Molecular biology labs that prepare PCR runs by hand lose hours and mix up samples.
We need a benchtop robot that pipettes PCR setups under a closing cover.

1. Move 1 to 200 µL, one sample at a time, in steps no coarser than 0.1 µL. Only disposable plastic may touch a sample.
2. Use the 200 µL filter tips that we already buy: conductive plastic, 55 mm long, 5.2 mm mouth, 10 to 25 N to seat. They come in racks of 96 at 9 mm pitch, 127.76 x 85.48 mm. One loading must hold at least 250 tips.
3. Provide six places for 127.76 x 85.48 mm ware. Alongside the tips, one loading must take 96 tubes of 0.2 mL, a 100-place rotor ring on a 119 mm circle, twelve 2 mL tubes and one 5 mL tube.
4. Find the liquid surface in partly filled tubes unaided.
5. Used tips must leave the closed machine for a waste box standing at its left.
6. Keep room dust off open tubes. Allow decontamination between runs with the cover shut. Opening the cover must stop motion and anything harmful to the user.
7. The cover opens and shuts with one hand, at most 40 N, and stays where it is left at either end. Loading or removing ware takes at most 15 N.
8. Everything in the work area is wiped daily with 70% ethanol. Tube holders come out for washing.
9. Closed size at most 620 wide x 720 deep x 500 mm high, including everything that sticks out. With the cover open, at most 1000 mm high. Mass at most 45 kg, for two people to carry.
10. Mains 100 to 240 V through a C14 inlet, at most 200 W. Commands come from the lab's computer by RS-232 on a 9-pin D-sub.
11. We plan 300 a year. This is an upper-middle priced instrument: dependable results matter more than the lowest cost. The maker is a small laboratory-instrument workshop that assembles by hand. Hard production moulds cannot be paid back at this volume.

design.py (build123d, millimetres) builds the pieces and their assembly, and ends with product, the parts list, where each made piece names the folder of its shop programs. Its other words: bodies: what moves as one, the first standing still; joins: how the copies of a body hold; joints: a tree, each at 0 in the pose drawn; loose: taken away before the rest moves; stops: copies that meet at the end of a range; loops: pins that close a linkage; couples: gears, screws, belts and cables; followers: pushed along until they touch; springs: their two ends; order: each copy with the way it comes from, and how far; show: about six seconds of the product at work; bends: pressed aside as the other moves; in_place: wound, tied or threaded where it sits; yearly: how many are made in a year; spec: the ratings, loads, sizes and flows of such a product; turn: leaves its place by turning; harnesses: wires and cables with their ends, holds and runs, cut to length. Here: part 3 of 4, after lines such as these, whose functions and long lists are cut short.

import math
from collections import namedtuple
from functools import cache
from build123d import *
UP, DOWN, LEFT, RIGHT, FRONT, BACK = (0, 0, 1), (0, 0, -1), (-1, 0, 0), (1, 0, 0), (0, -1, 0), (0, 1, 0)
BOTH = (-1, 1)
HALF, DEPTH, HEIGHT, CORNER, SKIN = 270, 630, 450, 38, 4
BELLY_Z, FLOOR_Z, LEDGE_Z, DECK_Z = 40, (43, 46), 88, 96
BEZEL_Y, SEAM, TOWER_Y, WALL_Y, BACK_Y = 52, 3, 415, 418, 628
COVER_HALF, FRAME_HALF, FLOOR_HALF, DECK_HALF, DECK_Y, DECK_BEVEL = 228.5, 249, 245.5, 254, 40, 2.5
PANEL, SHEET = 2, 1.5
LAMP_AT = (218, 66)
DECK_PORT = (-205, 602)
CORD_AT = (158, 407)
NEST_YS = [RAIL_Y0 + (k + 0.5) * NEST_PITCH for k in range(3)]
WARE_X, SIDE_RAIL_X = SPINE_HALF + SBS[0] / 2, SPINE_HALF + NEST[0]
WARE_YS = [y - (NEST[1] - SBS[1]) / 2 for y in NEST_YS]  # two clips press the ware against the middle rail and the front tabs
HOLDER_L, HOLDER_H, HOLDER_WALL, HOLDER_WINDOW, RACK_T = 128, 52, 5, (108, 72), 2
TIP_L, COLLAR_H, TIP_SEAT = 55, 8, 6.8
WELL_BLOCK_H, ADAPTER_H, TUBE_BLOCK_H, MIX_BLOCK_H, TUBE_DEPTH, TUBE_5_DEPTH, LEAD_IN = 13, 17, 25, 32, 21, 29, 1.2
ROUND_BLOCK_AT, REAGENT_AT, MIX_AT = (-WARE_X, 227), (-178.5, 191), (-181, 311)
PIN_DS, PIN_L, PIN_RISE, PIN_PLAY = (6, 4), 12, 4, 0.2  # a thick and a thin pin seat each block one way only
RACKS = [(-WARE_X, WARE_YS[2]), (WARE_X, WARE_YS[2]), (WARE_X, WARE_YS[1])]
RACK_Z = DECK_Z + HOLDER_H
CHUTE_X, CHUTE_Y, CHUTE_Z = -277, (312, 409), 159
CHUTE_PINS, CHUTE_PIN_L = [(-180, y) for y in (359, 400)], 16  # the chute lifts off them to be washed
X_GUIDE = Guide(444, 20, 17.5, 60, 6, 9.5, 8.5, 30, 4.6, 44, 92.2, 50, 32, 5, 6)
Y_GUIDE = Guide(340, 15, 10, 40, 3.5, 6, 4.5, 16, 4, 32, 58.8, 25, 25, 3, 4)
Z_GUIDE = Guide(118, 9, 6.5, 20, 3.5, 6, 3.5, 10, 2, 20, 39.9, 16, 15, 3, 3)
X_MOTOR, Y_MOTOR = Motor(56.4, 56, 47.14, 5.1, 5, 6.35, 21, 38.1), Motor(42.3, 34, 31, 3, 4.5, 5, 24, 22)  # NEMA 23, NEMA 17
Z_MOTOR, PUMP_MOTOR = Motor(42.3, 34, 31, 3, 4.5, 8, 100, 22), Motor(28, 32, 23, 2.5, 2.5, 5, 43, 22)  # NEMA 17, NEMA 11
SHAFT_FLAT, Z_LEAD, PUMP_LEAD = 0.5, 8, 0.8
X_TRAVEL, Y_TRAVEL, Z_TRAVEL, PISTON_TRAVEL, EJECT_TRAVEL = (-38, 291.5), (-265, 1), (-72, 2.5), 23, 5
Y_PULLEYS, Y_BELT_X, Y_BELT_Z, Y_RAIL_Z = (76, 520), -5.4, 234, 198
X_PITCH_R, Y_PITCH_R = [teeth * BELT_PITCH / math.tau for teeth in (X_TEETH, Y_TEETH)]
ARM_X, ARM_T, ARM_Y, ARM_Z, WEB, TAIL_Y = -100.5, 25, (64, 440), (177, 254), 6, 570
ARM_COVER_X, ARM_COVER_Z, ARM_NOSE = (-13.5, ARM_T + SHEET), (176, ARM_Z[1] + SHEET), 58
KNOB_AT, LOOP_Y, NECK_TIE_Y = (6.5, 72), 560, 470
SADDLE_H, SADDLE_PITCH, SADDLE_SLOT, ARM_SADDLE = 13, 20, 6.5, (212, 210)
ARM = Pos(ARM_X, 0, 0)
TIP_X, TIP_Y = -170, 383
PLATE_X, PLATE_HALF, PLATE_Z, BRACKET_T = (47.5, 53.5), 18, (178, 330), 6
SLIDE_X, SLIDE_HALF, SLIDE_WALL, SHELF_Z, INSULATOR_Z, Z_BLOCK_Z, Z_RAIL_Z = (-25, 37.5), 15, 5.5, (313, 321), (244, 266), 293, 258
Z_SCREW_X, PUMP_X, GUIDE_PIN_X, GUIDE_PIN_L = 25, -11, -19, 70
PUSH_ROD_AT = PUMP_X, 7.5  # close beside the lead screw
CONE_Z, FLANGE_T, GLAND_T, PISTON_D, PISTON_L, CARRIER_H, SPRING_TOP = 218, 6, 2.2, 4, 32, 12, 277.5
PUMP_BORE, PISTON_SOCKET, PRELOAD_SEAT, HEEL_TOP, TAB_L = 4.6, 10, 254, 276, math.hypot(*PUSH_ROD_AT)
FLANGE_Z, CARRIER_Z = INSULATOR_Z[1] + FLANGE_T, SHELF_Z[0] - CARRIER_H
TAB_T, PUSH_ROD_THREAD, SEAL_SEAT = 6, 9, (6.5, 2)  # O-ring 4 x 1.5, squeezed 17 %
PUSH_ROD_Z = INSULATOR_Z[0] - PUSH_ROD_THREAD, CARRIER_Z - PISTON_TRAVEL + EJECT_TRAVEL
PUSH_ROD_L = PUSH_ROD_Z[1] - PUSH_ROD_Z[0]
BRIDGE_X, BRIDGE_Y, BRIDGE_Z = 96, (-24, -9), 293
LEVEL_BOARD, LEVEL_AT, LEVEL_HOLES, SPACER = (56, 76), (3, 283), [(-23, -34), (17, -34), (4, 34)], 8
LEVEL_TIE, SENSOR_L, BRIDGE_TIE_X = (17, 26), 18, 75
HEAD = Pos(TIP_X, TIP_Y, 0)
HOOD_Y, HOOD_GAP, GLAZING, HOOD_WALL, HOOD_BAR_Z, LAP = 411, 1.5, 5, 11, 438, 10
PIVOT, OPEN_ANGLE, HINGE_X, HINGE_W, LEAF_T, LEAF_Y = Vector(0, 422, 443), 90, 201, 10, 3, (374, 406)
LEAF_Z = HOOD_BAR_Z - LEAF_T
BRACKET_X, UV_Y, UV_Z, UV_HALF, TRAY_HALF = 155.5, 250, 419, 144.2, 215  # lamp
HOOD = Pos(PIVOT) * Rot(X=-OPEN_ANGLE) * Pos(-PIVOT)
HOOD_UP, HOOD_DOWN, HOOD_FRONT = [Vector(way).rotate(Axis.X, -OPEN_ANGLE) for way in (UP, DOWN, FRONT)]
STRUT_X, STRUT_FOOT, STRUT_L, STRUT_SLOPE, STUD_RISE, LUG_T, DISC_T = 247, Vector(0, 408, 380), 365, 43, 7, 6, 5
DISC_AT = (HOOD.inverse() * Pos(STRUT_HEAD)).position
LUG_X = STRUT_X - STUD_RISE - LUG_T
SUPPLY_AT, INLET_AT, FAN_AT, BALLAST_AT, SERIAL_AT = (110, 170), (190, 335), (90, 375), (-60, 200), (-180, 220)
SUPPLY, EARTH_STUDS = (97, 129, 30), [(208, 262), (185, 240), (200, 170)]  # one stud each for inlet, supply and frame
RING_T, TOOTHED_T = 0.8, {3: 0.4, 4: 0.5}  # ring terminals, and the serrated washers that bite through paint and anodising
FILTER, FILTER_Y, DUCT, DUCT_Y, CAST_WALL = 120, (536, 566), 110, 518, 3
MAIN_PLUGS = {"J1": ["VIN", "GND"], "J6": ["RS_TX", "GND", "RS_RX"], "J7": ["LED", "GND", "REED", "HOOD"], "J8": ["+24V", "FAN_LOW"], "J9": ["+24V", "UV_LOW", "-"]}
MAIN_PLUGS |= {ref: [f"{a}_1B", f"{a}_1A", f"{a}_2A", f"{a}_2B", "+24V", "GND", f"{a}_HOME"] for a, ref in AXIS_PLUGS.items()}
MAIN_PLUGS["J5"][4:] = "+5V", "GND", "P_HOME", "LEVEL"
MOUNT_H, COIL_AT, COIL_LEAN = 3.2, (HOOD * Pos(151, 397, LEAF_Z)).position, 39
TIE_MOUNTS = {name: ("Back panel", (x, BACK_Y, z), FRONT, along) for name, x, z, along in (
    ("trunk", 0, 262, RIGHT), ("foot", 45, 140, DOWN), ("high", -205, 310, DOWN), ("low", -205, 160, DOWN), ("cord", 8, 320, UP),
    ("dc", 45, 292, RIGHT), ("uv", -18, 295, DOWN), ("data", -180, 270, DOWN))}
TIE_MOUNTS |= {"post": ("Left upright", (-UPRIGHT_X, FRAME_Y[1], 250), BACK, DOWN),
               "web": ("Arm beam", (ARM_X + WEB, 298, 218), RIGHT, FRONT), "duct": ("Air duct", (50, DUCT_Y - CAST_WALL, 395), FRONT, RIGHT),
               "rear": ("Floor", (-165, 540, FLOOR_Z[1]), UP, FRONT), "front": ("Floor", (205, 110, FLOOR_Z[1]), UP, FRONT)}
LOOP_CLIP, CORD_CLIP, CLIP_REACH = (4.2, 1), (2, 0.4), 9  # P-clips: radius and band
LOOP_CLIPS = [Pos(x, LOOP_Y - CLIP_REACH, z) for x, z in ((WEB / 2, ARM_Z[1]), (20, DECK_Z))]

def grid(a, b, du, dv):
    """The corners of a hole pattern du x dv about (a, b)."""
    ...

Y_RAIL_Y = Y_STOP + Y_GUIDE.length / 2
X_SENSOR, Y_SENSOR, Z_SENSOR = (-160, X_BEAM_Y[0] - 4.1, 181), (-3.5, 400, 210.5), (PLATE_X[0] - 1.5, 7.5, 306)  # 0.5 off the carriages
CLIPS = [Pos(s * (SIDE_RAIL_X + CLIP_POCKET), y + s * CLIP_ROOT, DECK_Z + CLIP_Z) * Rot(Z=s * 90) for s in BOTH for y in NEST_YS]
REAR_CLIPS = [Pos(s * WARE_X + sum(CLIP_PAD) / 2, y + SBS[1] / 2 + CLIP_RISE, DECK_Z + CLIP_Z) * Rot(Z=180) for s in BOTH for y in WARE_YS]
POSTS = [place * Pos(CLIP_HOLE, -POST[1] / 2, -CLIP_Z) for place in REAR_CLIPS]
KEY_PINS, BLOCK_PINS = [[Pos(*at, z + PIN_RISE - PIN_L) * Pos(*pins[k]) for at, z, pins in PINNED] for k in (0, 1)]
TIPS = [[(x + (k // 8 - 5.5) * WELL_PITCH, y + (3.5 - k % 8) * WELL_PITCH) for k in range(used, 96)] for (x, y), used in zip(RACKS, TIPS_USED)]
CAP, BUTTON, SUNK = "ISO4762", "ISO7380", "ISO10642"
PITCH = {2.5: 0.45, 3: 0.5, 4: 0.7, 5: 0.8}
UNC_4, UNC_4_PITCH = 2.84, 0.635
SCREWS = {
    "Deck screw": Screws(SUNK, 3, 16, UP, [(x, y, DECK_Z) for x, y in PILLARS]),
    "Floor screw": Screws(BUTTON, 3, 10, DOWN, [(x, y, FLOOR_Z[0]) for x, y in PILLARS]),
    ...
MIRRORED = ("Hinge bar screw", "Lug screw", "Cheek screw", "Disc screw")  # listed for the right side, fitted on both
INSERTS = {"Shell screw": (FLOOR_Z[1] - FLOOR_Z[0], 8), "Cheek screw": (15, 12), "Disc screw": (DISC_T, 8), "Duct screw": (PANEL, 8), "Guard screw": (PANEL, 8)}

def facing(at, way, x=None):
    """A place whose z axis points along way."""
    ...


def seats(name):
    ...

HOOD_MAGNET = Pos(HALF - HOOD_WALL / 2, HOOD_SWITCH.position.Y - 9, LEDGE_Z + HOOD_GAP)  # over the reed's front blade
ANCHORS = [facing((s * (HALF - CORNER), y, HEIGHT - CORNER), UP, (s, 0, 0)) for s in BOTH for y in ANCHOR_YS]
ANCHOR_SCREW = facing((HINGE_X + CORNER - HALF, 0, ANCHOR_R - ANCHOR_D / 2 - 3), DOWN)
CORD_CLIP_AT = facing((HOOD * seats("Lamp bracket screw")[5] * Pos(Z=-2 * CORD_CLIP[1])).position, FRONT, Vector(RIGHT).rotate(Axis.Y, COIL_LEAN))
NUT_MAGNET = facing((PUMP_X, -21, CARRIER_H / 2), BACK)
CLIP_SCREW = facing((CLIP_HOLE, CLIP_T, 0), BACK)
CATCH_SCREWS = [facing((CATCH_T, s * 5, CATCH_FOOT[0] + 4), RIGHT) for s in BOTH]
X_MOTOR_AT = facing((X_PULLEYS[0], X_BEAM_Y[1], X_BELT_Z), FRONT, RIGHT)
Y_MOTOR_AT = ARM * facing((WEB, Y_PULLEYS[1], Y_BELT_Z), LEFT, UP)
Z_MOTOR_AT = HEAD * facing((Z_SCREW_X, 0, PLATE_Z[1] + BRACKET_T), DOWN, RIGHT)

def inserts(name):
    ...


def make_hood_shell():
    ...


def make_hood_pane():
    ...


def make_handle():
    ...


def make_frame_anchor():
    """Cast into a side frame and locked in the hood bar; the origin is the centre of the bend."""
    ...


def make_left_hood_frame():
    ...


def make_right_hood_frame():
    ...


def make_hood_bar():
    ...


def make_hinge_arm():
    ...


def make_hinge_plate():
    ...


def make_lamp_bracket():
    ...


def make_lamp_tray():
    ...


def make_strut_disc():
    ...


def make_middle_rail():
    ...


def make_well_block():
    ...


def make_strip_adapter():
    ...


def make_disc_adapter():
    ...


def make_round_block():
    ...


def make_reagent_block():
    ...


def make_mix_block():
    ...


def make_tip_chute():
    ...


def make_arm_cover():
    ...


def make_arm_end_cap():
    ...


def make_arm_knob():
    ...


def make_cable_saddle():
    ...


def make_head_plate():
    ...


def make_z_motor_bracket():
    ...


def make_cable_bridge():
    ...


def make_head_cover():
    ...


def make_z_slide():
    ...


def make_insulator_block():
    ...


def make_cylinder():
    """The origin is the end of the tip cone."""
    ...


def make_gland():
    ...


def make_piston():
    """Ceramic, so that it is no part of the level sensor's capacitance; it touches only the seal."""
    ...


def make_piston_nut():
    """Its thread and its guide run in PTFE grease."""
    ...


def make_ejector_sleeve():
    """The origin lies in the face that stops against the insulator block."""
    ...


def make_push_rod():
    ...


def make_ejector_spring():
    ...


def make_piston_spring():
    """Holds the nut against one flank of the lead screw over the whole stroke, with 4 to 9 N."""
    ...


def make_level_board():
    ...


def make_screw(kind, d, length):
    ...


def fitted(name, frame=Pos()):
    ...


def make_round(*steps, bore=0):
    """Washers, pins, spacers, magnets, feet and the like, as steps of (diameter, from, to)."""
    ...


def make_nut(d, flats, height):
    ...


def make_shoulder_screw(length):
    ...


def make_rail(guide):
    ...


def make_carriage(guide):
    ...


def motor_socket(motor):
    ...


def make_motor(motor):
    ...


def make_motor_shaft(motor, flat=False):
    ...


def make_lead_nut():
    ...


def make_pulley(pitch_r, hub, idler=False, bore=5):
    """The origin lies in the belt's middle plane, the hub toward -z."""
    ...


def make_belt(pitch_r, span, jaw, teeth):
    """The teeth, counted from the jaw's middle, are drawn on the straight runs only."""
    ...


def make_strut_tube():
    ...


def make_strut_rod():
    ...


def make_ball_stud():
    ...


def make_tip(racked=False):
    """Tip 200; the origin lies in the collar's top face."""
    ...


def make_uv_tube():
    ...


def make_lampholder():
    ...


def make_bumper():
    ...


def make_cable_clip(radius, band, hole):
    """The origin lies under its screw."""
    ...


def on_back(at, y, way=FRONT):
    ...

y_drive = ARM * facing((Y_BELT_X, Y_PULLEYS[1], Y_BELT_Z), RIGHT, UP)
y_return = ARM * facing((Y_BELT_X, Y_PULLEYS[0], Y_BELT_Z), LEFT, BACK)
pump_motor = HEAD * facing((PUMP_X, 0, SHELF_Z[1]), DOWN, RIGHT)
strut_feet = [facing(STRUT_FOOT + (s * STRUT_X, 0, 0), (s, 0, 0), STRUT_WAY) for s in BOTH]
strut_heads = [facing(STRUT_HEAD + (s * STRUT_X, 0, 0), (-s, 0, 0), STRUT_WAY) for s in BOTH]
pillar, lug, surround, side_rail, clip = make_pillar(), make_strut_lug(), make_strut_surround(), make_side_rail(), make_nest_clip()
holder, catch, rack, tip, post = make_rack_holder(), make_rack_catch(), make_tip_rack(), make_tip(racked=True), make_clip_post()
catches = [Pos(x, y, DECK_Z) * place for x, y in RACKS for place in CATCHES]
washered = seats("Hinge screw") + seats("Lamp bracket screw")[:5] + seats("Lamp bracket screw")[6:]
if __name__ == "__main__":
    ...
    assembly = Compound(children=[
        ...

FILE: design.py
        ARM * make_arm_cover(),  # Arm cover-1
        ARM * make_arm_end_cap(),  # Arm end cap-1
        ARM * Pos(*KNOB_AT, ARM_COVER_Z[1]) * make_arm_knob(),  # Arm knob-1
        ARM * facing((ARM_COVER_X[1], *ARM_SADDLE), RIGHT, UP) * make_cable_saddle(),  # Cable saddle-1
        HEAD * facing((BRIDGE_X, sum(BRIDGE_Y) / 2, BRIDGE_Z), RIGHT, UP) * make_cable_saddle(),  # Cable saddle-2
        ARM * facing((0, Y_RAIL_Y, Y_RAIL_Z), LEFT, BACK) * make_rail(Y_GUIDE),  # Y rail-1
        ARM * facing((0, TIP_Y, Y_RAIL_Z), LEFT, BACK) * make_carriage(Y_GUIDE),  # Y carriage-1
        Y_MOTOR_AT * make_motor(Y_MOTOR),  # Y motor-1
        Y_MOTOR_AT * make_motor_shaft(Y_MOTOR, True),  # Y motor shaft-1
        y_drive * make_pulley(Y_PITCH_R, 6.5),  # Y pulley-1
        y_return * make_pulley(Y_PITCH_R, 0.8, True),  # Y idler-1
        ARM * facing((0, Y_PULLEYS[0], Y_BELT_Z), LEFT) * make_shoulder_screw(10),  # Y idler axle-1
        y_return * make_belt(Y_PITCH_R, Y_PULLEYS[1] - Y_PULLEYS[0], TIP_Y - Y_PULLEYS[0], range(-5, 6)),  # Y belt-1
        HEAD * make_head_plate(),  # Head plate-1
        HEAD * make_z_motor_bracket(),  # Z motor bracket-1
        HEAD * make_cable_bridge(),  # Cable bridge-1
        HEAD * make_head_cover(),  # Head cover-1
        HEAD * facing((PLATE_X[0], 0, Z_RAIL_Z), LEFT, UP) * make_rail(Z_GUIDE),  # Z rail-1
        HEAD * facing((PLATE_X[0], 0, Z_BLOCK_Z), LEFT, UP) * make_carriage(Z_GUIDE),  # Z carriage-1
        Z_MOTOR_AT * make_motor(Z_MOTOR),  # Z motor-1
        Z_MOTOR_AT * make_motor_shaft(Z_MOTOR),  # Z lead screw-1
        HEAD * Pos(Z_SCREW_X, 0, SHELF_Z[1]) * make_lead_nut(),  # Z lead nut-1
        HEAD * make_z_slide(),  # Z slide-1
        HEAD * make_insulator_block(),  # Insulator block-1
        HEAD * Pos(Z=CONE_Z) * make_cylinder(),  # Cylinder-1
        HEAD * Pos(Z=FLANGE_Z - 1) * Torus(PISTON_D / 2 + 0.75, 0.75),  # Piston seal-1
        HEAD * Pos(Z=FLANGE_Z) * make_gland(),  # Gland-1
        HEAD * seats("Gland screw")[1] * Pos(Z=-RING_T) * make_round((6.2, 0, RING_T), bore=3.1),  # Gland washer-1
        HEAD * Pos(Z=CARRIER_Z) * make_piston(),  # Piston-1
        HEAD * Pos(Z=CARRIER_Z) * make_piston_nut(),  # Piston nut-1
        HEAD * Pos(Z=CARRIER_Z) * NUT_MAGNET * make_round((4, 0, 3)),  # Home magnet-1
        HEAD * Pos(GUIDE_PIN_X, 0, SHELF_Z[1] - 2.5 - GUIDE_PIN_L) * make_round((3, 0, GUIDE_PIN_L)),  # Guide pin-1
        HEAD * Pos(GUIDE_PIN_X, 0, PRELOAD_SEAT) * make_piston_spring(),  # Piston spring-1
        pump_motor * make_motor(PUMP_MOTOR),  # Pump motor-1
        pump_motor * make_motor_shaft(PUMP_MOTOR),  # Pump lead screw-1
        HEAD * facing((0, 0, INSULATOR_Z[0]), UP, (*PUSH_ROD_AT, 0)) * make_ejector_sleeve(),  # Ejector sleeve-1
        HEAD * Pos(*PUSH_ROD_AT, sum(PUSH_ROD_Z) / 2) * make_push_rod(),  # Push rod-1
        *[HEAD * Pos(*PUSH_ROD_AT, SPRING_TOP + z) * make_nut(3, 5.5, 2.4) for z in (0, 2.4)],  # Spring nut
        HEAD * Pos(*PUSH_ROD_AT, INSULATOR_Z[0] - TAB_T - 2.4) * make_nut(3, 5.5, 2.4),  # Sleeve nut-1
        HEAD * Pos(*PUSH_ROD_AT, INSULATOR_Z[1]) * make_ejector_spring(),  # Ejector spring-1
        *[HEAD * on_back(LEVEL_AT, -SLIDE_HALF) * Pos(x, z) * make_round((6, 0, SPACER), bore=3.2) for x, z in LEVEL_HOLES],  # Spacer
        HEAD * on_back(LEVEL_AT, -SLIDE_HALF - SPACER) * make_level_board(),  # Level board-1
        HOOD * make_hood_shell(),  # Hood shell-1
        HOOD * make_hood_pane(),  # Hood pane-1
        HOOD * make_handle(),  # Handle-1
        HOOD * make_left_hood_frame(),  # Left hood frame-1
        HOOD * make_right_hood_frame(),  # Right hood frame-1
        HOOD * HOOD_MAGNET * make_round((6, 0, 4)),  # Hood magnet-1
        *[HOOD * Pos(s * (HALF - HOOD_WALL / 2), 42, LEDGE_Z + HOOD_GAP) * make_bumper() for s in BOTH],  # Hood bumper
        *[HOOD * insert for insert in inserts("Disc screw")],  # Disc insert
        *[HOOD * place * make_frame_anchor() for place in ANCHORS],  # Frame anchor
        *[HOOD * place * ANCHOR_SCREW * make_round((3, -3, 0)) for place in ANCHORS],  # Anchor screw
        HOOD * make_hood_bar(),  # Hood bar-1
        *[HOOD * Pos(s * HINGE_X, 0) * make_hinge_plate() for s in BOTH],  # Hinge plate
        *[HOOD * Pos(PIVOT + (s * HINGE_X, 0, 0)) * make_hinge_arm() for s in BOTH],  # Hinge arm
        *[facing(PIVOT + (s * COVER_HALF, 0, 0), (-s, 0, 0)) * make_round((4, 0, 40)) for s in BOTH],  # Hinge pin
        *[HOOD * seat * Pos(Z=-0.8) * make_round((9, 0, 0.8), bore=4.3) for seat in washered],  # Washer
        CORD_CLIP_AT * make_cable_clip(*CORD_CLIP, 4.3),  # Cord clip-1
        *[HOOD * Pos(s * BRACKET_X, 0, LEAF_Z + LEAF_T / 2) * Rot(Y=90 - 90 * s) * make_lamp_bracket() for s in BOTH],  # Lamp bracket
        HOOD * make_lamp_tray(),  # Lamp tray-1
        *[HOOD * facing((s * (UV_HALF + 5), UV_Y, LEAF_Z - SHEET), UP, (s, 0, 0)) * make_lampholder() for s in BOTH],  # Lampholder
        HOOD * facing((0, UV_Y, UV_Z), RIGHT, BACK) * make_uv_tube(),  # UV tube-1
        *[HOOD * facing(DISC_AT + (s * (STRUT_X + STUD_RISE), 0, 0), (s, 0, 0), (0, s, 0)) * make_strut_disc() for s in BOTH],  # Strut disc
        *[Pos(STRUT_FOOT + (s * (LUG_X + LUG_T / 2), 0, 0)) * lug for s in BOTH],  # Strut lug
        *[facing((s * STRUT_X, WALL_Y, STRUT_FOOT.Z), FRONT, (s, 0, 0)) * surround for s in BOTH],  # Strut surround
        *[place * make_strut_tube() for place in strut_feet],  # Gas spring tube
        *[place * make_strut_rod() for place in strut_heads],  # Gas spring rod
        *[place * make_ball_stud() for place in strut_feet + strut_heads],  # Ball stud
        Pos(0, NEST_YS[1], DECK_Z) * make_middle_rail(),  # Middle rail-1
        *[facing((s * SIDE_RAIL_X, NEST_YS[1], DECK_Z), UP, (s, 0, 0)) * side_rail for s in BOTH],  # Side rail
        *[place * post for place in POSTS],  # Clip post
        *[place * clip for place in CLIPS + REAR_CLIPS],  # Nest clip
        *[place * CLIP_SCREW * make_screw(BUTTON, 3, 6) for place in CLIPS + REAR_CLIPS],  # Clip screw
        *[place * make_round((PIN_DS[0], 0, PIN_L)) for place in KEY_PINS],  # Key pin
        *[place * make_round((PIN_DS[1], 0, PIN_L)) for place in BLOCK_PINS],  # Block pin
        *[Pos(x, y, LEDGE_Z) * make_round((PIN_DS[0], 0, CHUTE_PIN_L)) for x, y in CHUTE_PINS],  # Chute pin
        make_tip_chute(),  # Tip chute-1
        Pos(WARE_X, WARE_YS[0], DECK_Z) * make_well_block(),  # Well block-1
        Pos(-WARE_X, WARE_YS[0], DECK_Z) * make_strip_adapter(),  # Strip adapter-1
        Pos(-WARE_X, WARE_YS[1], DECK_Z) * make_disc_adapter(),  # Disc adapter-1
        Pos(*ROUND_BLOCK_AT, DECK_Z + ADAPTER_H) * make_round_block(),  # Round block-1
        Pos(*REAGENT_AT, DECK_Z) * make_reagent_block(),  # Reagent block-1
        Pos(*MIX_AT, DECK_Z) * make_mix_block(),  # Mix block-1
        *[Pos(x, y, DECK_Z) * holder for x, y in RACKS],  # Rack holder
        *[place * catch for place in catches],  # Rack catch

        *[place * seat * make_screw(BUTTON, 3, 6) for place in catches for seat in CATCH_SCREWS],  # Catch screw
        *[Pos(x, y, RACK_Z) * rack for x, y in RACKS],  # Tip rack
        HEAD * Pos(Z=CONE_Z + TIP_SEAT) * make_tip(),  # Mounted tip-1
        *[Pos(x, y, RACK_Z + RACK_T + COLLAR_H) * tip for tips in TIPS for x, y in tips],  # Tip
        *fitted("Deck screw"),  # Deck screw
        *fitted("Floor screw"),  # Floor screw
        *fitted("Shell screw"),  # Shell screw
        *fitted("Sill screw"),  # Sill screw
        *fitted("Upright screw"),  # Upright screw
        *fitted("Beam screw"),  # Beam screw
        *fitted("Hinge bar screw"),  # Hinge bar screw
        *fitted("Lug screw"),  # Lug screw
        *fitted("Cheek screw"),  # Cheek screw
        *fitted("Wall screw"),  # Wall screw
        *fitted("Top screw"),  # Top screw
        *fitted("Back screw"),  # Back screw
        *fitted("Rail screw"),  # Rail screw
        *fitted("Post screw"),  # Post screw
        *fitted("Deck clip screw"),  # Deck clip screw
        *fitted("Deck earth screw"),  # Deck earth screw
        *fitted("Frame earth screw"),  # Frame earth screw
        *fitted("X rail screw"),  # X rail screw
        *fitted("X motor screw"),  # X motor screw
        *fitted("Idler plate screw"),  # Idler plate screw
        *fitted("Supply screw"),  # Supply screw
        *fitted("Ballast screw"),  # Ballast screw
        *fitted("Fan screw"),  # Fan screw
        *fitted("Duct screw"),  # Duct screw
        *fitted("Guard screw"),  # Guard screw
        *fitted("Board screw"),  # Board screw
        *fitted("X block screw", ARM),  # X block screw
        *fitted("Arm screw", ARM),  # Arm screw
        *fitted("X jaw screw", ARM),  # X jaw screw
        *fitted("X clamp screw", ARM),  # X clamp screw
        *fitted("Y rail screw", ARM),  # Y rail screw
        *fitted("Y motor screw", ARM),  # Y motor screw
        *fitted("Y stop screw", ARM),  # Y stop screw
        *fitted("End cap screw", ARM),  # End cap screw
        *fitted("Arm cover screw", ARM),  # Arm cover screw
        *fitted("Arm saddle screw", ARM),  # Arm saddle screw
        *fitted("Cable clip screw", ARM),  # Cable clip screw
        *fitted("Y block screw", HEAD),  # Y block screw
        *fitted("Y jaw screw", HEAD),  # Y jaw screw
        *fitted("Y clamp screw", HEAD),  # Y clamp screw
        *fitted("Z rail screw", HEAD),  # Z rail screw
        *fitted("Z stop screw", HEAD),  # Z stop screw
        *fitted("Z block screw", HEAD),  # Z block screw
        *fitted("Bracket screw", HEAD),  # Bracket screw
        *fitted("Z motor screw", HEAD),  # Z motor screw
        *fitted("Z nut screw", HEAD),  # Z nut screw
        *fitted("Pump motor screw", HEAD),  # Pump motor screw
        *fitted("Insulator screw", HEAD),  # Insulator screw
        *fitted("Gland screw", HEAD),  # Gland screw
        *fitted("Level board screw", HEAD),  # Level board screw
        *fitted("Bridge screw", HEAD),  # Bridge screw
        *fitted("Head saddle screw", HEAD),  # Head saddle screw
        *fitted("Head front screw", HEAD),  # Head front screw
        *fitted("Head side screw", HEAD),  # Head side screw
        *fitted("Hinge screw", HOOD),  # Hinge screw
        *fitted("Lamp bracket screw", HOOD),  # Lamp bracket screw
        *fitted("Tray screw", HOOD),  # Tray screw
        *fitted("Lampholder screw", HOOD),  # Lampholder screw
        *fitted("Disc screw", HOOD),  # Disc screw
    ])


# ---------------------------------------------------------------- product
ALU, ALU_SHEET, RESIN, STAINLESS, ACETAL = "aluminium 6061-T6", "aluminium 5052-H32", "cast polyurethane", "stainless steel 304", "acetal (POM)"
SILVER, BLACK, BLUE = "#c6c9cd paint", "black anodised", "#1430e0 clear"
MADE = {
    (ALU, "aluminium"): ["Pillar", "Deck", "Sill", "Left upright", "Right upright", "X beam", "Idler plate", "Hinge bar", "Hood bar"],
    (ALU, BLACK): ["X plate", "X belt jaw", "Y belt jaw", "Arm beam", "Arm end cap", "Head plate", "Z motor bracket", "Cable bridge", "Z slide",
                   "Middle rail", "Side rail", "Clip post", "Well block", "Strip adapter", "Disc adapter", "Round block", "Reagent block", "Mix block"],
    ("aluminium 6063-T6", BLACK): ["Rack holder"],
    (ALU_SHEET, SILVER): ["Wall panel", "Top cover", "Head cover", "Lamp bracket"],
    (ALU_SHEET, "aluminium"): ["Floor", "Back panel"],
    (ALU_SHEET, BLACK): ["Sill strip", "Arm cover", "Lamp tray", "Strut surround"],
    (RESIN, SILVER): ["Left cheek", "Right cheek", "Bezel", "Handle", "Left hood frame", "Right hood frame"],
    ("PC", BLUE): ["Hood shell", "Hood pane"],
    (RESIN, "black plastic"): ["Tip chute", "Air duct", "Mains guard"],
    (STAINLESS, "stainless steel"): ["Hinge arm", "Hinge plate", "Strut lug", "Strut disc", "Belt clamp", "Push rod", "Frame anchor"],
    ("phosphor bronze", "bronze"): ["Gland"],
    ("stainless steel 303", "stainless steel"): ["Cylinder", "Arm knob"],
    ("ceramic Al2O3", "white ceramic"): ["Piston"],
    ("stainless spring steel 301", "stainless steel"): ["Nest clip", "Ejector spring", "Piston spring"],
    ("stainless spring steel 301", "blackened steel"): ["Rack catch"],
    ("brass C360", "brass"): ["Piston nut"],
    (ACETAL, "black plastic"): ["Insulator block", "Ejector sleeve", "Cable saddle"],
    ("FR4", "green plastic"): ["Main board", "Level board"],
}


def thread(male, d, start, end, pitch=None):
    return {"male": male, "d": d, "pitch": pitch or PITCH[d], "from": start, "to": end}


def unit(name, material, finish, grams, *threads, **more):
    return {"bought": name, "material": material, "finish": finish, "grams": grams, "threads": list(threads), **more}


def guide_pieces(axis, guide, name, grams, finish="ground steel"):
    holes = [thread(False, guide.thread, (x, y, guide.height), (x, y, guide.height - guide.deep)) for x, y in grid(0, 0, guide.along, guide.across)]
    name = f"profile rail and carriage {name}"
    return {f"{axis} rail": unit(name, "bearing steel", finish, grams[0]), f"{axis} carriage": unit(name, "bearing steel", finish, grams[1], *holes)}


def motor_pieces(case, shaft, motor, name, grams, pitch=None):
    holes = [thread(False, motor.thread, (x, y, 0), (x, y, -motor.deep)) for x, y in grid(0, 0, motor.pitch, motor.pitch) if motor.thread in PITCH]
    lead = [thread(True, motor.shaft, (0, 0, 3), (0, 0, motor.reach), pitch)] if pitch else []
    return {case: unit(name, "laminated steel", "black paint", grams, *holes), shaft: unit(name, STAINLESS, "ground steel", round(motor.shaft ** 2 * (motor.reach + 20) / 160), *lead)}


def case_threads(screws):
    return [thread(False, 3, (x, BACK_Y, z), (x, BACK_Y - 5, z)) for x, _, z in SCREWS[screws].seats]


def copies(name, count=None, first=1):
    return [f"{name}-{first + k}" for k in range(len(seats(name)) if count is None else count)]


def named(*names):
    """Copies by name: all the screws of a row, or the first copy of a piece that is given no number."""
    return [copy for name in names for copy in (copies(name) if name in SCREWS else [name if name[-1].isdigit() or name[0] == "@" else f"{name}-1"])]


def put(way, travel, *names):
    return {"put": named(*names), "from": way, "travel": travel}


def first(*names):
    return {"put": named(*names)}


def screw_in(*names, by=(), clear=12):
    """Screws go in along their axes; by is the further way from there to the outside."""
    for name in names:
        row = SCREWS[name]
        for k, s in enumerate(BOTH if name in MIRRORED else [1]):
            way = Vector(s * row.way[0], *row.way[1:])
            yield {"put": copies(name, len(row.seats), 1 + k * len(row.seats)), "path": [way * (row.length + clear), *by]}


def rail_screws(axis, hidden, shift):
    """The screws under the carriage go in with the carriage pushed aside."""
    last = [f"{axis} rail screw-{k}" for k in hidden]
    way = SCREWS[f"{axis} rail screw"].way
    return [put(way, 25, *[copy for copy in copies(f"{axis} rail screw") if copy not in last]), put(way, 25, *last) | {"aside": {f"{axis} carriage-1": shift}}]


def group(name, *steps):
    return {"group": name, "steps": list(steps)}


def casting(piece):
    """The resin is poured round its inserts."""
    return [first(*CAST_IN[piece]), {"put": named(piece), "in_place": "poured"}]


def point(frame, *at):
    return tuple((frame * Pos(*at)).position)


def joint(name, kind, on, at, axis, span=None, **more):
    return {"name": name, "type": kind, "on": on, "moves": more.pop("moves", name), "at": at, "axis": axis, **({"range": span} if span else {}), **more}


STRUT = "gas spring 6/15, stroke 150, length 365, 150 N, ball sockets"
RACKED_TIPS = "disposable rack of 96 conductive filter tips 200 uL"
X_SET_THREAD, Y_SET_THREAD = [thread(False, 3, (7.5, 0, -8), (motor.shaft / 2, 0, -8)) for motor in (X_MOTOR, Y_MOTOR)]
AXLE_THREAD = thread(True, 4, (0, 0, 0), (0, 0, -8))
PIECES = {name: {"folder": name.lower().replace(" ", "_"), "material": material, "finish": finish} for (material, finish), names in MADE.items() for name in names}
PIECES["Nest clip"]["flexible"] = PIECES["Rack catch"]["flexible"] = True
PIECES["Arm knob"]["threads"] = [thread(True, 4, (0, 0, 0), (0, 0, -9))]
PIECES["Arm beam"]["threads"] = [thread(False, 4, (*KNOB_AT, ARM_Z[1]), (*KNOB_AT, ARM_Z[1] - 10))]
PIECES["Push rod"]["threads"] = [thread(True, 3, (0, 0, s * PUSH_ROD_L / 2), (0, 0, s * (PUSH_ROD_L / 2 - PUSH_ROD_THREAD))) for s in BOTH]
PIECES["Ejector sleeve"]["threads"] = [thread(False, 3, (TAB_L, 0, 0), (TAB_L, 0, -TAB_T))]
PIECES |= {name: {"bought": f"{row.kind} M{row.d}x{row.length}", "finish": "stainless steel"} for name, row in SCREWS.items()}
PIECES |= {name: {"bought": size} for name, size in {
    "Spring nut": "ISO4032 M3", "Sleeve nut": "ISO4032 M3", "Anchor screw": "ISO4026 M3x3", "Hood bumper": "FOOT 8x1.5",
    "Foot nut": "ISO4032 M5", "Fan nut": "ISO4032 M4", "Earth nut": "ISO10511 M4", "Sensor nut": "ISO4035 M5x0.5", "Clinch nut": "CLINCH M3",
    "Standoff": "STANDOFF M3x10", "Earth stud": "STUD M4x12", "Set screw": "ISO4026 M3x5", "Clip screw": "ISO7380 M3x6", "Catch screw": "ISO7380 M3x6", "Washer": "ISO7089 M4",
    "Hinge pin": "ISO2338 4x40", "Block pin": "ISO2338 4x12", "Key pin": "ISO2338 6x12", "Chute pin": "ISO2338 6x16", "Arm dowel": "ISO2338 4x12",
    "Guide pin": "ISO2338 3x70", "Hood magnet": "MAGNET 6x4", "Home magnet": "MAGNET 4x3"}.items()}
PIECES |= {name.replace("screw", "insert"): {"bought": f"INSERT M{SCREWS[name].d}x{length}"} for name, (_, length) in INSERTS.items()}
PIECES |= {
    **guide_pieces("X", X_GUIDE, "20, long, 444 long, 21.2 kN", (980, 390), "blackened steel"),
    **guide_pieces("Y", Y_GUIDE, "miniature 15, long, 340 long, 6.37 kN", (360, 92)),
    **guide_pieces("Z", Z_GUIDE, "miniature 9, long, 118 long, 2.55 kN", (45, 26)),
    **motor_pieces("X motor", "X motor shaft", X_MOTOR, "stepper motor NEMA 23 x 56, 1 A winding, D shaft 6.35, 0.9 N m", 690),
    **motor_pieces("Y motor", "Y motor shaft", Y_MOTOR, "stepper motor NEMA 17 x 34, D shaft 5, 0.26 N m", 210),
    **motor_pieces("Z motor", "Z lead screw", Z_MOTOR, "lead screw stepper motor NEMA 17 x 34, Tr8 x 8, 100 long, 0.26 N m", 230, 2),
    **motor_pieces("Pump motor", "Pump lead screw", PUMP_MOTOR, "lead screw stepper motor NEMA 11 x 32 with leads, M5 x 0.8, 0.06 N m", 100, PUMP_LEAD),
    "Z lead nut": unit("flanged lead nut Tr8 x 8", "brass", "brass", 14, thread(False, 8, (0, 0, -10), (0, 0, 5), 2)),
    "X pulley": unit("toothed pulley GT2, 50 teeth, bore 6.35", "aluminium", BLACK, 24, X_SET_THREAD),
    "Y pulley": unit("toothed pulley GT2, 20 teeth, bore 5", "aluminium", BLACK, 6, Y_SET_THREAD),
    "X idler": unit("idler pulley GT2 on ball bearings, 50 teeth, bore 5", "aluminium", BLACK, 26),
    "Y idler": unit("idler pulley GT2 on ball bearings, 20 teeth, bore 5", "aluminium", BLACK, 5),
    "X idler axle": unit("stainless shoulder screw 5 x 16, M4", STAINLESS, "stainless steel", 5, AXLE_THREAD),
    "Y idler axle": unit("stainless shoulder screw 5 x 10, M4", STAINLESS, "stainless steel", 4, AXLE_THREAD),
    "X belt": unit("timing belt GT2, 6 wide, endless, 880 long", "rubber", "black rubber", 7, flexible=True),
    "Y belt": unit("timing belt GT2, 6 wide, endless, 928 long", "rubber", "black rubber", 7, flexible=True),
    "Buffer": unit("end stop buffer 8 x 8, stud M3", "acetal (POM)", "light grey plastic", 2, thread(True, 3, (0, 0, 0), (0, 0, -6))),
    "Foot": unit("instrument foot 30 x 43 with non-slip pad, stud M5", "PA6", "light grey plastic", 35, thread(True, 5, (0, 0, 0), (0, 0, 10))),
    "Home sensor": unit("inductive proximity sensor M5 x 18, NPN, 24 V", STAINLESS, "stainless steel", 4, thread(True, 5, (0, 0, 0), (0, 0, SENSOR_L), 0.5)),
    "Gas spring tube": unit(STRUT, "mild steel S235", "black paint", 95),
    "Gas spring rod": unit(STRUT, "steel C45", "blackened steel", 48),
    "Ball stud": unit(STRUT, "zinc steel", "zinc steel", 5, thread(True, 5, (0, 0, -STUD_RISE), (0, 0, -STUD_RISE - DISC_T))),
    "Piston seal": {"bought": "ORING 4x1.5", "material": "rubber FKM"},
    "Cable clip": unit("nylon P-clip for 8.5 mm", "PA6", "black plastic", 0.6),
    "Cord clip": unit("lined stainless P-clip for 4 mm", STAINLESS, "black rubber", 1),
    "Earth washer": unit("serrated lock washer DIN 6798 A 4.3", STAINLESS, "stainless steel", 0.1),
    "Panel washer": unit("serrated lock washer DIN 6798 A 3.2", STAINLESS, "stainless steel", 0.06),
    "Gland washer": unit("spring lock washer M3, DIN 127 B, 3.1 x 6.2 x 0.8", STAINLESS, "stainless steel", 0.1),
    "Tie mount": unit("self-adhesive cable tie mount 12.5 x 12.5", "PA6", "black plastic", 0.3),
    "Spacer": unit("nylon spacer 6 x 3.2 x 8", "PA6", "white plastic", 0.2),
    "Cord grommet": unit("strain relief grommet for a 4 mm cord, hole 10", "rubber", "black rubber", 1),
    "Status LED": {"bought": "LED 5", "finish": "#20b0ff plastic"},
    "Hood switch": unit("reed sensor 23 x 7 x 6 with leads, 100 V 0.5 A", "ABS", "black plastic", 3),
    "Power supply": unit("enclosed power supply 100-240 V to 24 V 100 W, covered terminals", "aluminium", "aluminium", 340, *case_threads("Supply screw")),
    "Ballast": unit("electronic ballast 24 V for an 8 W tube", "aluminium", "aluminium", 60, *case_threads("Ballast screw")),
    "Serial socket": unit("D-sub 9 panel socket with solder cups", "zinc steel", "zinc steel", 8),
    "Screwlock": unit("female screwlock 4-40 UNC x 8", "brass", "nickel", 1, thread(True, UNC_4, (0, 0, 0), (0, 0, -8), UNC_4_PITCH)),
    "Screwlock nut": unit("small pattern nut 4-40 UNC", "brass", "nickel", 0.2, thread(False, UNC_4, (0, 0, 0), (0, 0, 1.6), UNC_4_PITCH)),
    "Mains inlet": unit("snap-in mains inlet C14 with two-pole switch and 5 A fuse, 250 V", "PA6", "black plastic", 30),
    "HEPA filter": unit("pleated HEPA filter cartridge H13 with gaskets, 120 x 120 x 30", "ABS", "white plastic", 95),
    "Fan": unit("radial fan 76 x 30, 24 V 9 W, 35 m3/h, 360 Pa", "PBT-GF30", "black plastic", 100),
    "Duct gasket": unit("self-adhesive foam strip 3 x 3", "foam", "black foam", 1),
    "Filter gasket": unit("self-adhesive closed-cell foam strip 3 x 3", "foam", "black foam", 0.5),
    "UV tube": unit("germicidal UV-C lamp T5, 8 W, G5", "quartz glass", "clear", 30),
    "Lampholder": unit("twist-lock G5 lampholder with spring clip contacts", "PC", "white plastic", 6, thread(False, 3, (0, 0, 0), (0, 0, -7))),
    "Tip rack": unit(RACKED_TIPS, "PP", "#b4aaf0 clear", 24, prop=True),
    "Tip": unit(RACKED_TIPS, "PP ESD", "black plastic", 0.4, prop=True),
    "Mounted tip": unit("conductive filter tip 200 uL, on the cone", "PP ESD", "black plastic", 0.4),
}

# Ware that is lifted off the deck: body, copy, place, and the lift that frees it
WARE = [("well block", "Well block-1", (WARE_X, WARE_YS[0]), 15), ("reagent block", "Reagent block-1", REAGENT_AT, 15), ("rack", "Tip rack-3", RACKS[2], TIP_L)]
CARRIERS = named("Mix block", "Strip adapter", *copies("Rack holder", 3))
CAUGHT = [[f"Rack catch-{k + 1}", f"Tip rack-{k // 2 + 1}"] for k in range(6)]
RACKED = {"Tip rack-2": copies("Tip", len(TIPS[1])), "Tip rack-3": copies("Tip", len(TIPS[2]), 1 + len(TIPS[1]))}
NESTED = ["Strip adapter-1", "Disc adapter-1", "Rack holder-1", "Well block-1", "Rack holder-3", "Rack holder-2"]
CAST_IN = {"Bezel": copies("Shell insert", 2), "Air duct": copies("Duct insert", 4), "Mains guard": copies("Guard insert", 3),
           "Left cheek": copies("Shell insert", 2, 3) + copies("Cheek insert", 2), "Right cheek": copies("Shell insert", 2, 5) + copies("Cheek insert", 2, 3),
           "Left hood frame": copies("Disc insert", 3) + copies("Frame anchor", 2), "Right hood frame": copies("Disc insert", 3, 4) + copies("Frame anchor", 2, 3)}
DECK_PINS = copies("Key pin", 2) + copies("Block pin", 2) + copies("Chute pin", 2)
SIDES, FROM_THE_TOP = [(1, -1, "left"), (2, 1, "right")], [(0, 60, 0), (0, 0, 190)]
SOURCE = REAGENT_AT[0], REAGENT_AT[1] - 29.25
ZERO_VOLUME, TIP_DROP, BARE_DECK = EJECT_TRAVEL + 1 - PISTON_TRAVEL, 38, (-158, 370)


def over(x, y):
    """The joint values that bring the tip over a place on the deck."""
    return {"x motor": math.degrees((x - TIP_X) / X_PITCH_R), "y motor": math.degrees((y - TIP_Y) / Y_PITCH_R)}


def lowered(z):
    return {"z motor": z * 360 / Z_LEAD}


def plunged(z):
    return {"pump motor": -z * 360 / PUMP_LEAD}


def plug(ref):
    return {"board": "Main board-1", "ref": ref, "keyed": "label and lead length"}


def end(copy, by, at, out, **more):
    return {"on": named(copy)[0], "by": by, "at": at, "out": out, **more}


def mounts(bundle, *names):
    return {name: {"tie": f"Tie mount-{k}", "at": Vector(at) + Vector(way) * (MOUNT_H + bundle / 2), "along": along}
            for k, (name, (_, at, way, along)) in enumerate(TIE_MOUNTS.items(), 1) if name in names}


def mounts_on(piece):
    return [f"Tie mount-{k}" for k, mount in enumerate(TIE_MOUNTS.values(), 1) if mount[0] == piece]


def clipped(copy, place, clip):
    return {"by": copy, "at": point(place, 0, CLIP_REACH, sum(clip)), "along": place.x_axis.direction}


def earth_stud(k, out):
    x, z = EARTH_STUDS[k - 1]
    return end(f"Earth stud-{k}", "ring M4", (x, BACK_Y - TOOTHED_T[4], z), out, row=FRONT)


def earth_screw(name, out):
    return end(name, "ring M4", point(seats(name)[0], 0, 0, -RING_T), out, row=SCREWS[name].way)


def covered(cover, *via):
    return {"via": list(via), "cover": cover}


def wires(ref, *units, size="AWG24 flex", amps=0.05):
    """The wires of a plug on the main board; each unit, given as (end, pins), takes the next of them."""
    pins = [f"{unit_end}.{pin}" for unit_end, unit_pins in units for pin in unit_pins]
    return [[net, f"{ref}.{k + 1}", pins[k], f"{size} {WIRE_COLOURS[k]}", 1 if net[-2:] in ("1A", "1B", "2A", "2B") else amps] for k, net in enumerate(MAIN_PLUGS[ref][:len(pins)])]


# The lamp's coiled cord: its turns keep their shape and swing with the hood, its straight tail flexes
COIL, COIL_R, COIL_PITCH, COIL_TURNS = Pos(COIL_AT - (0, 13.9, 1)) * Rot(Y=COIL_LEAN) * Rot(X=10), 9, 6.5, 14
COIL_POINTS = [point(COIL * Rot(Z=-a), 0, COIL_R, a / 360 * COIL_PITCH + 35 * max(0, a / 360 + 1 - COIL_TURNS) ** 2) for a in range(0, 360 * COIL_TURNS, 45)]
WIRE_COLOURS = "red", "black", "green", "blue", "brown", "grey", "white", "yellow"
COILS, SENSOR, PAIR = "1436", "123", "12"
SUPPLY_TOP, EARTH_WIRE = SUPPLY_AT[1] + SUPPLY[1] / 2, "0.75 mm2 green-yellow"
TRAY_FLOOR = LEAF_Z - SHEET - 2
HARNESSES = [
    {"name": "Mains", "after": "Earth nut-1",
     "ends": {"inlet": end("Mains inlet", "spade 4.8", (INLET_AT[0], DEPTH - 24, INLET_AT[1] - 12), FRONT, row=RIGHT, pitch=9),
              "supply": end("Power supply", "ferrule", (SUPPLY_AT[0] + 25, 606, SUPPLY_TOP), UP, row=LEFT, pitch=9.5),
              "earth": earth_stud(1, UP), "chassis": earth_stud(2, UP)},
     "runs": [covered("sleeve", "inlet", 125, (188, 584, 300), (150, 598, 280), "supply"), ["inlet", 90, (204, 584, 312), (208, 612, 296), "earth"], ["supply", 95, (160, 618, 275), "chassis"]],
     "wires": [["L", "inlet.1", "supply.1", "0.75 mm2 brown", 1.2], ["N", "inlet.3", "supply.2", "0.75 mm2 blue", 1.2],
               ["PE", "inlet.2", "earth.1", EARTH_WIRE], ["PE", "supply.3", "chassis.1", EARTH_WIRE], ["GND>PE", "supply.4", "chassis.1", "0.75 mm2 black"]]},
    {"name": "Bonding", "after": "Frame earth screw-1",
     "ends": {"panel": earth_stud(3, DOWN), "deck": earth_screw("Deck earth screw", BACK), "frame": earth_screw("Frame earth screw", DOWN)},
     "runs": [["panel", 100, (200, 612, 112), "deck"], ["panel", 180, (215, 590, 130), (232, 520, 140), "frame"]],
     "wires": [["PE", "panel.1", f"{to}.1", EARTH_WIRE] for to in ("deck", "frame")]},
    {"name": "24 V", "after": "@back", "holds": mounts(5, "dc"),
     "ends": {"J1": plug("J1"), "supply": end("Power supply", "ferrule", (SUPPLY_AT[0] - 25, 606, SUPPLY_TOP), UP, row=RIGHT, pitch=9.5)},
     "runs": [covered("sleeve", "J1", 100, "dc", 80, "supply")], "wires": wires("J1", ("supply", PAIR), size="AWG18", amps=2.5)},
    {"name": "Fan", "after": "Fan nut-1", "holds": {"seal": {"by": "glue", "on": "Back panel-1", "at": (FAN_AT[0] - DUCT / 2 - 7, BACK_Y - 2, FAN_AT[1]), "along": RIGHT}},
     "ends": {"J8": plug("J8"), "fan": end("Fan", "lead", (FAN_AT[0] - 36, BACK_Y - 3, FAN_AT[1]), LEFT)},
     "runs": [covered("sleeve", "J8", 75, "seal", 27, "fan")], "wires": wires("J8", ("fan", PAIR), size="AWG24", amps=0.38)},
    {"name": "Ballast", "after": "@back", "holds": mounts(3, "uv"),
     "ends": {"J9": plug("J9"), "ballast": end("Ballast", "lead", (BALLAST_AT[0] + 35, 612, BALLAST_AT[1] + 16), UP)},
     "runs": [covered("sleeve", "J9", 105, "uv", 85, "ballast")], "wires": wires("J9", ("ballast", PAIR), size="AWG24", amps=0.45)},
    {"name": "Serial", "after": "@back", "holds": mounts(2.5, "data"),
     "ends": {"J6": plug("J6"), "socket": end("Serial socket", "solder", (SERIAL_AT[0], BACK_Y - 8, SERIAL_AT[1]), FRONT, row=RIGHT, pitch=2.77)},
     "runs": [covered("sleeve", "J6", 135, "data", 60, "socket")], "wires": wires("J6", ("socket", "253"))},
    {"name": "X axis", "after": "@back", "holds": mounts(4.5, "post"),
     "ends": {"J2": plug("J2"), "motor": end("X motor", "JST PH 6", point(X_MOTOR_AT, motor_socket(X_MOTOR)), RIGHT, row=UP),
              "home": end("Home sensor-1", "lead", Vector(X_SENSOR) + (0, SENSOR_L, 0), BACK)},
     "runs": [covered("sleeve", "J2", 180, (-215, 540, 305), "post"), covered("sleeve", "post", 185, (-205, 525, 205), (-150, 538, 190), "motor"),
              covered("sleeve", "post", 130, (-200, 512, 203), "home")],
     "wires": wires("J2", ("motor", COILS), ("home", SENSOR))},
    {"name": "Arm", "after": "Head saddle screw-1",
     "ends": {**{ref: plug(ref) | {"fitted_in_place": True} for ref in ("J3", "J4", "J5")}, "level": {"board": "Level board-1", "ref": "J1"},
              "y_motor": end("Y motor", "JST PH 6", point(Y_MOTOR_AT, motor_socket(Y_MOTOR)), UP, row=BACK),
              "y_home": end("Home sensor-2", "lead", point(ARM, Vector(Y_SENSOR) + (SENSOR_L, 0, 0)), RIGHT),
              "z_motor": end("Z motor", "JST PH 6", point(Z_MOTOR_AT, motor_socket(Z_MOTOR)), RIGHT, row=BACK),
              "z_home": end("Home sensor-3", "lead", point(HEAD, Vector(Z_SENSOR) + (SENSOR_L, 0, 0)), RIGHT)},
     "holds": {**mounts(8.5, "trunk", "foot", "web"), "tail": clipped("Cable clip-1", ARM * LOOP_CLIPS[0], LOOP_CLIP), "deck": clipped("Cable clip-2", LOOP_CLIPS[1], LOOP_CLIP),
               "neck": {"tie": "Arm beam-1", "at": point(ARM, WEB + 4.3, NECK_TIE_Y, 239), "along": FRONT},
               "arm": {"by": "Cable saddle-1", "at": point(ARM, ARM_COVER_X[1] + SADDLE_SLOT / 2, *ARM_SADDLE), "along": FRONT},
               "head": {"by": "Cable saddle-2", "at": point(HEAD, BRIDGE_X + SADDLE_SLOT / 2, sum(BRIDGE_Y) / 2, BRIDGE_Z), "along": BACK},
               "bridge": {"tie": "Cable bridge-1", "at": point(HEAD, BRIDGE_TIE_X, BRIDGE_Y[0] - 2.5, BRIDGE_Z), "along": UP},
               "board": {"tie": "Level board-1", "at": point(HEAD * on_back(LEVEL_AT, -SLIDE_HALF - SPACER), *LEVEL_TIE, 4.1), "along": DOWN}},
     "runs": [*[covered("sleeve", ref, length, "trunk") for ref, length in (("J3", 160), ("J4", 120), ("J5", 80))],
              covered("braid", "trunk", 150, "foot", 100, (50, 585, 105), "deck", 450, (-135, LOOP_Y, 103), (-212, LOOP_Y, 180), (-135, LOOP_Y, 257), "tail",
                      112, point(ARM, 16, 542, 260), point(ARM, 12, 500, 260), "neck", 180, "web"),
              ["neck", 95, point(ARM, 30, 500, 280), "y_motor"], ["neck", 90, point(ARM, 19, 425, 232), point(ARM, 21, 408, 220), "y_home"],
              covered("sleeve", "web", 95, point(ARM, 27, 252, 212), "arm", 300, point(ARM, 32, 166, 251), point(ARM, 32, 210, BRIDGE_Z), "head"),
              covered("sleeve", "head", 110, *[point(HEAD, *p) for p in ((92, 8, 286), (78, 2, 272), (75, -16, 267))], "bridge", 150, point(HEAD, 48, -28, 360), "board"),
              ["board", 25, "level"], covered("sleeve", "head", 105, "z_motor"), ["head", 55, "z_home"]],
     "wires": wires("J3", ("y_motor", COILS), ("y_home", SENSOR)) + wires("J4", ("z_motor", COILS), ("z_home", SENSOR)) + wires("J5", ("level", "12345678"))},
    {"name": "Pump", "after": "Level board screw-1",
     "ends": {"plug": {"board": "Level board-1", "ref": "J2"}, "motor": end("Pump motor", "lead", point(HEAD, PUMP_X, -PUMP_MOTOR.side / 2, 345), FRONT)},
     "runs": [["plug", 55, "motor"]],
     "wires": [[net, f"plug.{pin}", f"motor.{pin}", f"AWG26 {colour}", 0.67] for net, pin, colour in zip(MAIN_PLUGS["J5"], "1234", WIRE_COLOURS)]},
    {"name": "Probe", "after": "Level board screw-1",
     "ends": {"pad": {"board": "Level board-1", "ref": "J3", "out": BACK},
              "ring": end("Gland screw-1", "ring M3", point(HEAD, *SCREWS["Gland screw"].seats[0]), (0.8, -0.6, 0), row=UP, after="Gland screw-1")},
     "runs": [["pad", 24, "ring"]], "wires": [["PROBE", "pad.1", "ring.1", "AWG26 flex white", 0.001]]},
    {"name": "Front", "after": "@bezel", "holds": mounts(3.5, "high", "low", "rear", "front"),
     "ends": {"J7": plug("J7"), "led": end("Status LED", "solder", (LAMP_AT[0], 11.5, LAMP_AT[1]), BACK, row=RIGHT, pitch=2.54),
              "reed": end("Hood switch", "lead", (HALF - 12.5, 42, LEDGE_Z - SKIN - 3), LEFT)},
     "runs": [covered("sleeve", "J7", 100, "high", 155, "low", 170, (*DECK_PORT, LEDGE_Z), "rear", 615, "front"), ["front", 105, "led"], ["front", 115, (222, 50, 72), "reed"]],
     "wires": wires("J7", ("led", PAIR), ("reed", PAIR))},
    {"name": "Lamp", "after": "Hinge pin-2",
     "ends": {"ballast": end("Ballast", "spring", (BALLAST_AT[0] + 46, 617, BALLAST_AT[1]), RIGHT, row=UP, pitch=3.5),
              "split": {"by": "strip", "at": point(HOOD, TRAY_HALF - 22, UV_Y, TRAY_FLOOR), "along": RIGHT, "body": "hood"},
              "right": end("Lampholder-2", "spring", point(HOOD, UV_HALF + 10, UV_Y, 427), RIGHT, row=HOOD_FRONT, pitch=5),
              "left": end("Lampholder-1", "spring", point(HOOD, -UV_HALF - 5, UV_Y + 9, 427), -HOOD_FRONT, row=RIGHT, pitch=5)},
     "holds": {**mounts(4, "cord", "duct"), "coil": clipped("Cord clip-1", CORD_CLIP_AT, CORD_CLIP),
               "grommet": {"by": "Cord grommet-1", "at": (CORD_AT[0], WALL_Y + 1, CORD_AT[1]), "along": FRONT},
               "tray": {"tie": "Lamp tray-1", "at": point(HOOD, TRAY_HALF - 10, UV_Y, TRAY_FLOOR), "along": LEFT},
               **{f"foil{k}": {"by": "tape", "on": "Lamp tray-1", "at": point(HOOD, x, UV_Y + 20, TRAY_FLOOR + 0.5), "along": LEFT} for k, x in ((1, 60), (2, -80))}},
     "runs": [["ballast", 145, "cord", 190, (4, 590, 378), (8, 530, 394), "duct", 170, (130, 498, 400), (CORD_AT[0], 452, CORD_AT[1]), "grommet", 120, (148, 396, 415), (122, 398, 470), "coil"],
              {"via": ["coil", 0, *COIL_POINTS[1:], (232, 398, 580), (230, 407, 603), (219, 410.5, 614), "tray"], "dressed": True}, ["tray", 12, "split"],
              ["split", 39, "right"], ["split", 145, point(HOOD, 165, UV_Y + 19, 428), "foil1", 141, "foil2", 80, point(HOOD, -135, UV_Y + 23, 428), "left"]],
     "cables": [{"kind": "4x0.14 spiral cable PUR 600 V", "d": 2 * CORD_CLIP[0], "from": "ballast", "to": "split",
                 "cores": [[f"LAMP_{k}", k, k, colour, 0.15] for k, colour in zip("1234", WIRE_COLOURS)]}],
     "wires": [[f"LAMP_{k}", f"split.{k}", to, "AWG22 PTFE white", 0.15] for k, to in enumerate(("right.1", "right.2", "left.1", "left.2"), 1)]},
]

HANDLE_AT = point(HOOD, 0, -3, 124)
STRUTS = copies("Gas spring rod", 2)
HOOD_FORCE = [[90, 10], [75, 4], [60, -2], [45, -7], [30, -11], [0, -17]]  # the hood's 6.3 kg less the two gas springs, at the handle
SPEC = {
    "size": [HALF - CHUTE_X, DEPTH + 7, None], "grams": 39000, "volts": 230, "watts": 100,
    "mates": [["Deck-1", "SBS nest"], ["Well block-1", "SBS plate"], ["Well block-1", "wells 96"], ["Well block-1", "tube 0.2 hole"], ["Reagent block-1", "tube 2 hole"],
              ["Mix block-1", "tube 5 hole"], ["Cylinder-1", "tip cone 200"], ["Rack holder-1", "SBS plate"]],
    "wetted": ["Mounted tip-1"], "meets": ["water"], "range_c": [15, 30],
    "work": [{"drive": drive, "by": "motor", "out": out, "travel": travel, "newtons": newtons, "rated": rated} for drive, out, travel, newtons, rated in (
        ("x motor", "x", 329, 12, 900), ("y motor", "y", 266, 8, 260), ("z motor", "z", 74, 30, 260), ("pump motor", "piston", PISTON_TRAVEL, 28, 60))],
    "acts": [
        {"act": "door", "joint": "hood", "from": OPEN_ANGLE, "to": 0, "grip": "Handle-1", "at": HANDLE_AT, "hold": "Deck-1", "by": STRUTS,
         "curve": HOOD_FORCE, "source": "worked"},
        {"act": "plate in nest", "joint": "well block", "from": 15, "to": 0, "grip": "Well block-1", "at": (WARE_X, WARE_YS[0], DECK_Z + WELL_BLOCK_H), "hold": "Deck-1",
         "by": [["Nest clip-4", "Well block-1"], ["Nest clip-10", "Well block-1"]], "curve": [[15, -3.4], [9, -3.4], [7, 8], [5, 2], [0, 2]], "source": "worked"},
        {"act": "lift", "joint": "reagent block", "from": 0, "to": 15, "grip": "Reagent block-1", "at": (*REAGENT_AT, DECK_Z + 18), "hold": "Deck-1", "by": [],
         "curve": [[0, 5.6], [15, 5.6]], "source": "worked"},
        {"act": "tube from hole", "mate": "tube 2", "at": (*SOURCE, DECK_Z + TUBE_BLOCK_H), "hold": "Reagent block-1", "by": [],
         "curve": [[0, 0.05], [TUBE_DEPTH, 0.05]], "source": "worked"},
        {"act": "lift", "joint": "rack", "from": 0, "to": TIP_L, "grip": "Tip rack-3", "at": (*RACKS[2], RACK_Z + 3), "hold": "Rack holder-3",
         "by": CAUGHT[4:], "curve": [[0, 7], [0.7, 11], [1.7, 2.4], [3.5, 2.4], [5, -1], [7, 0.35], [TIP_L, 0.35]], "source": "worked"},
        {"act": "tip on", "joint": "tip", "from": TIP_SEAT + 1, "to": 0, "grip": "Mounted tip-1", "at": point(HEAD, 0, 0, CONE_Z + 3), "hold": "Cylinder-1",
         "by": [["Mounted tip-1", "Cylinder-1"]], "curve": [[TIP_SEAT + 1, 0], [0.4, 0], [0, 25]], "source": "worked"},
        {"act": "tip eject", "joint": "tip", "from": 0, "to": TIP_SEAT + 1, "grip": "Mounted tip-1", "at": point(HEAD, 0, 0, CONE_Z + 3), "hold": "Cylinder-1",
         "by": [["Mounted tip-1", "Cylinder-1"]], "curve": [[0, 20], [0.4, 0], [TIP_SEAT + 1, 0]], "source": "worked"},
        {"act": "door", "joint": "hood", "from": 0, "to": OPEN_ANGLE, "grip": "Handle-1", "at": HANDLE_AT, "hold": "Deck-1", "by": STRUTS,
         "curve": [[angle, -force] for angle, force in HOOD_FORCE[::-1]], "source": "worked"},
    ],
}

product = {
    "name": "Benchtop PCR setup pipetting robot",
    "yearly": 300,
    "pieces": PIECES,
    "harnesses": HARNESSES,
    "spec": SPEC,
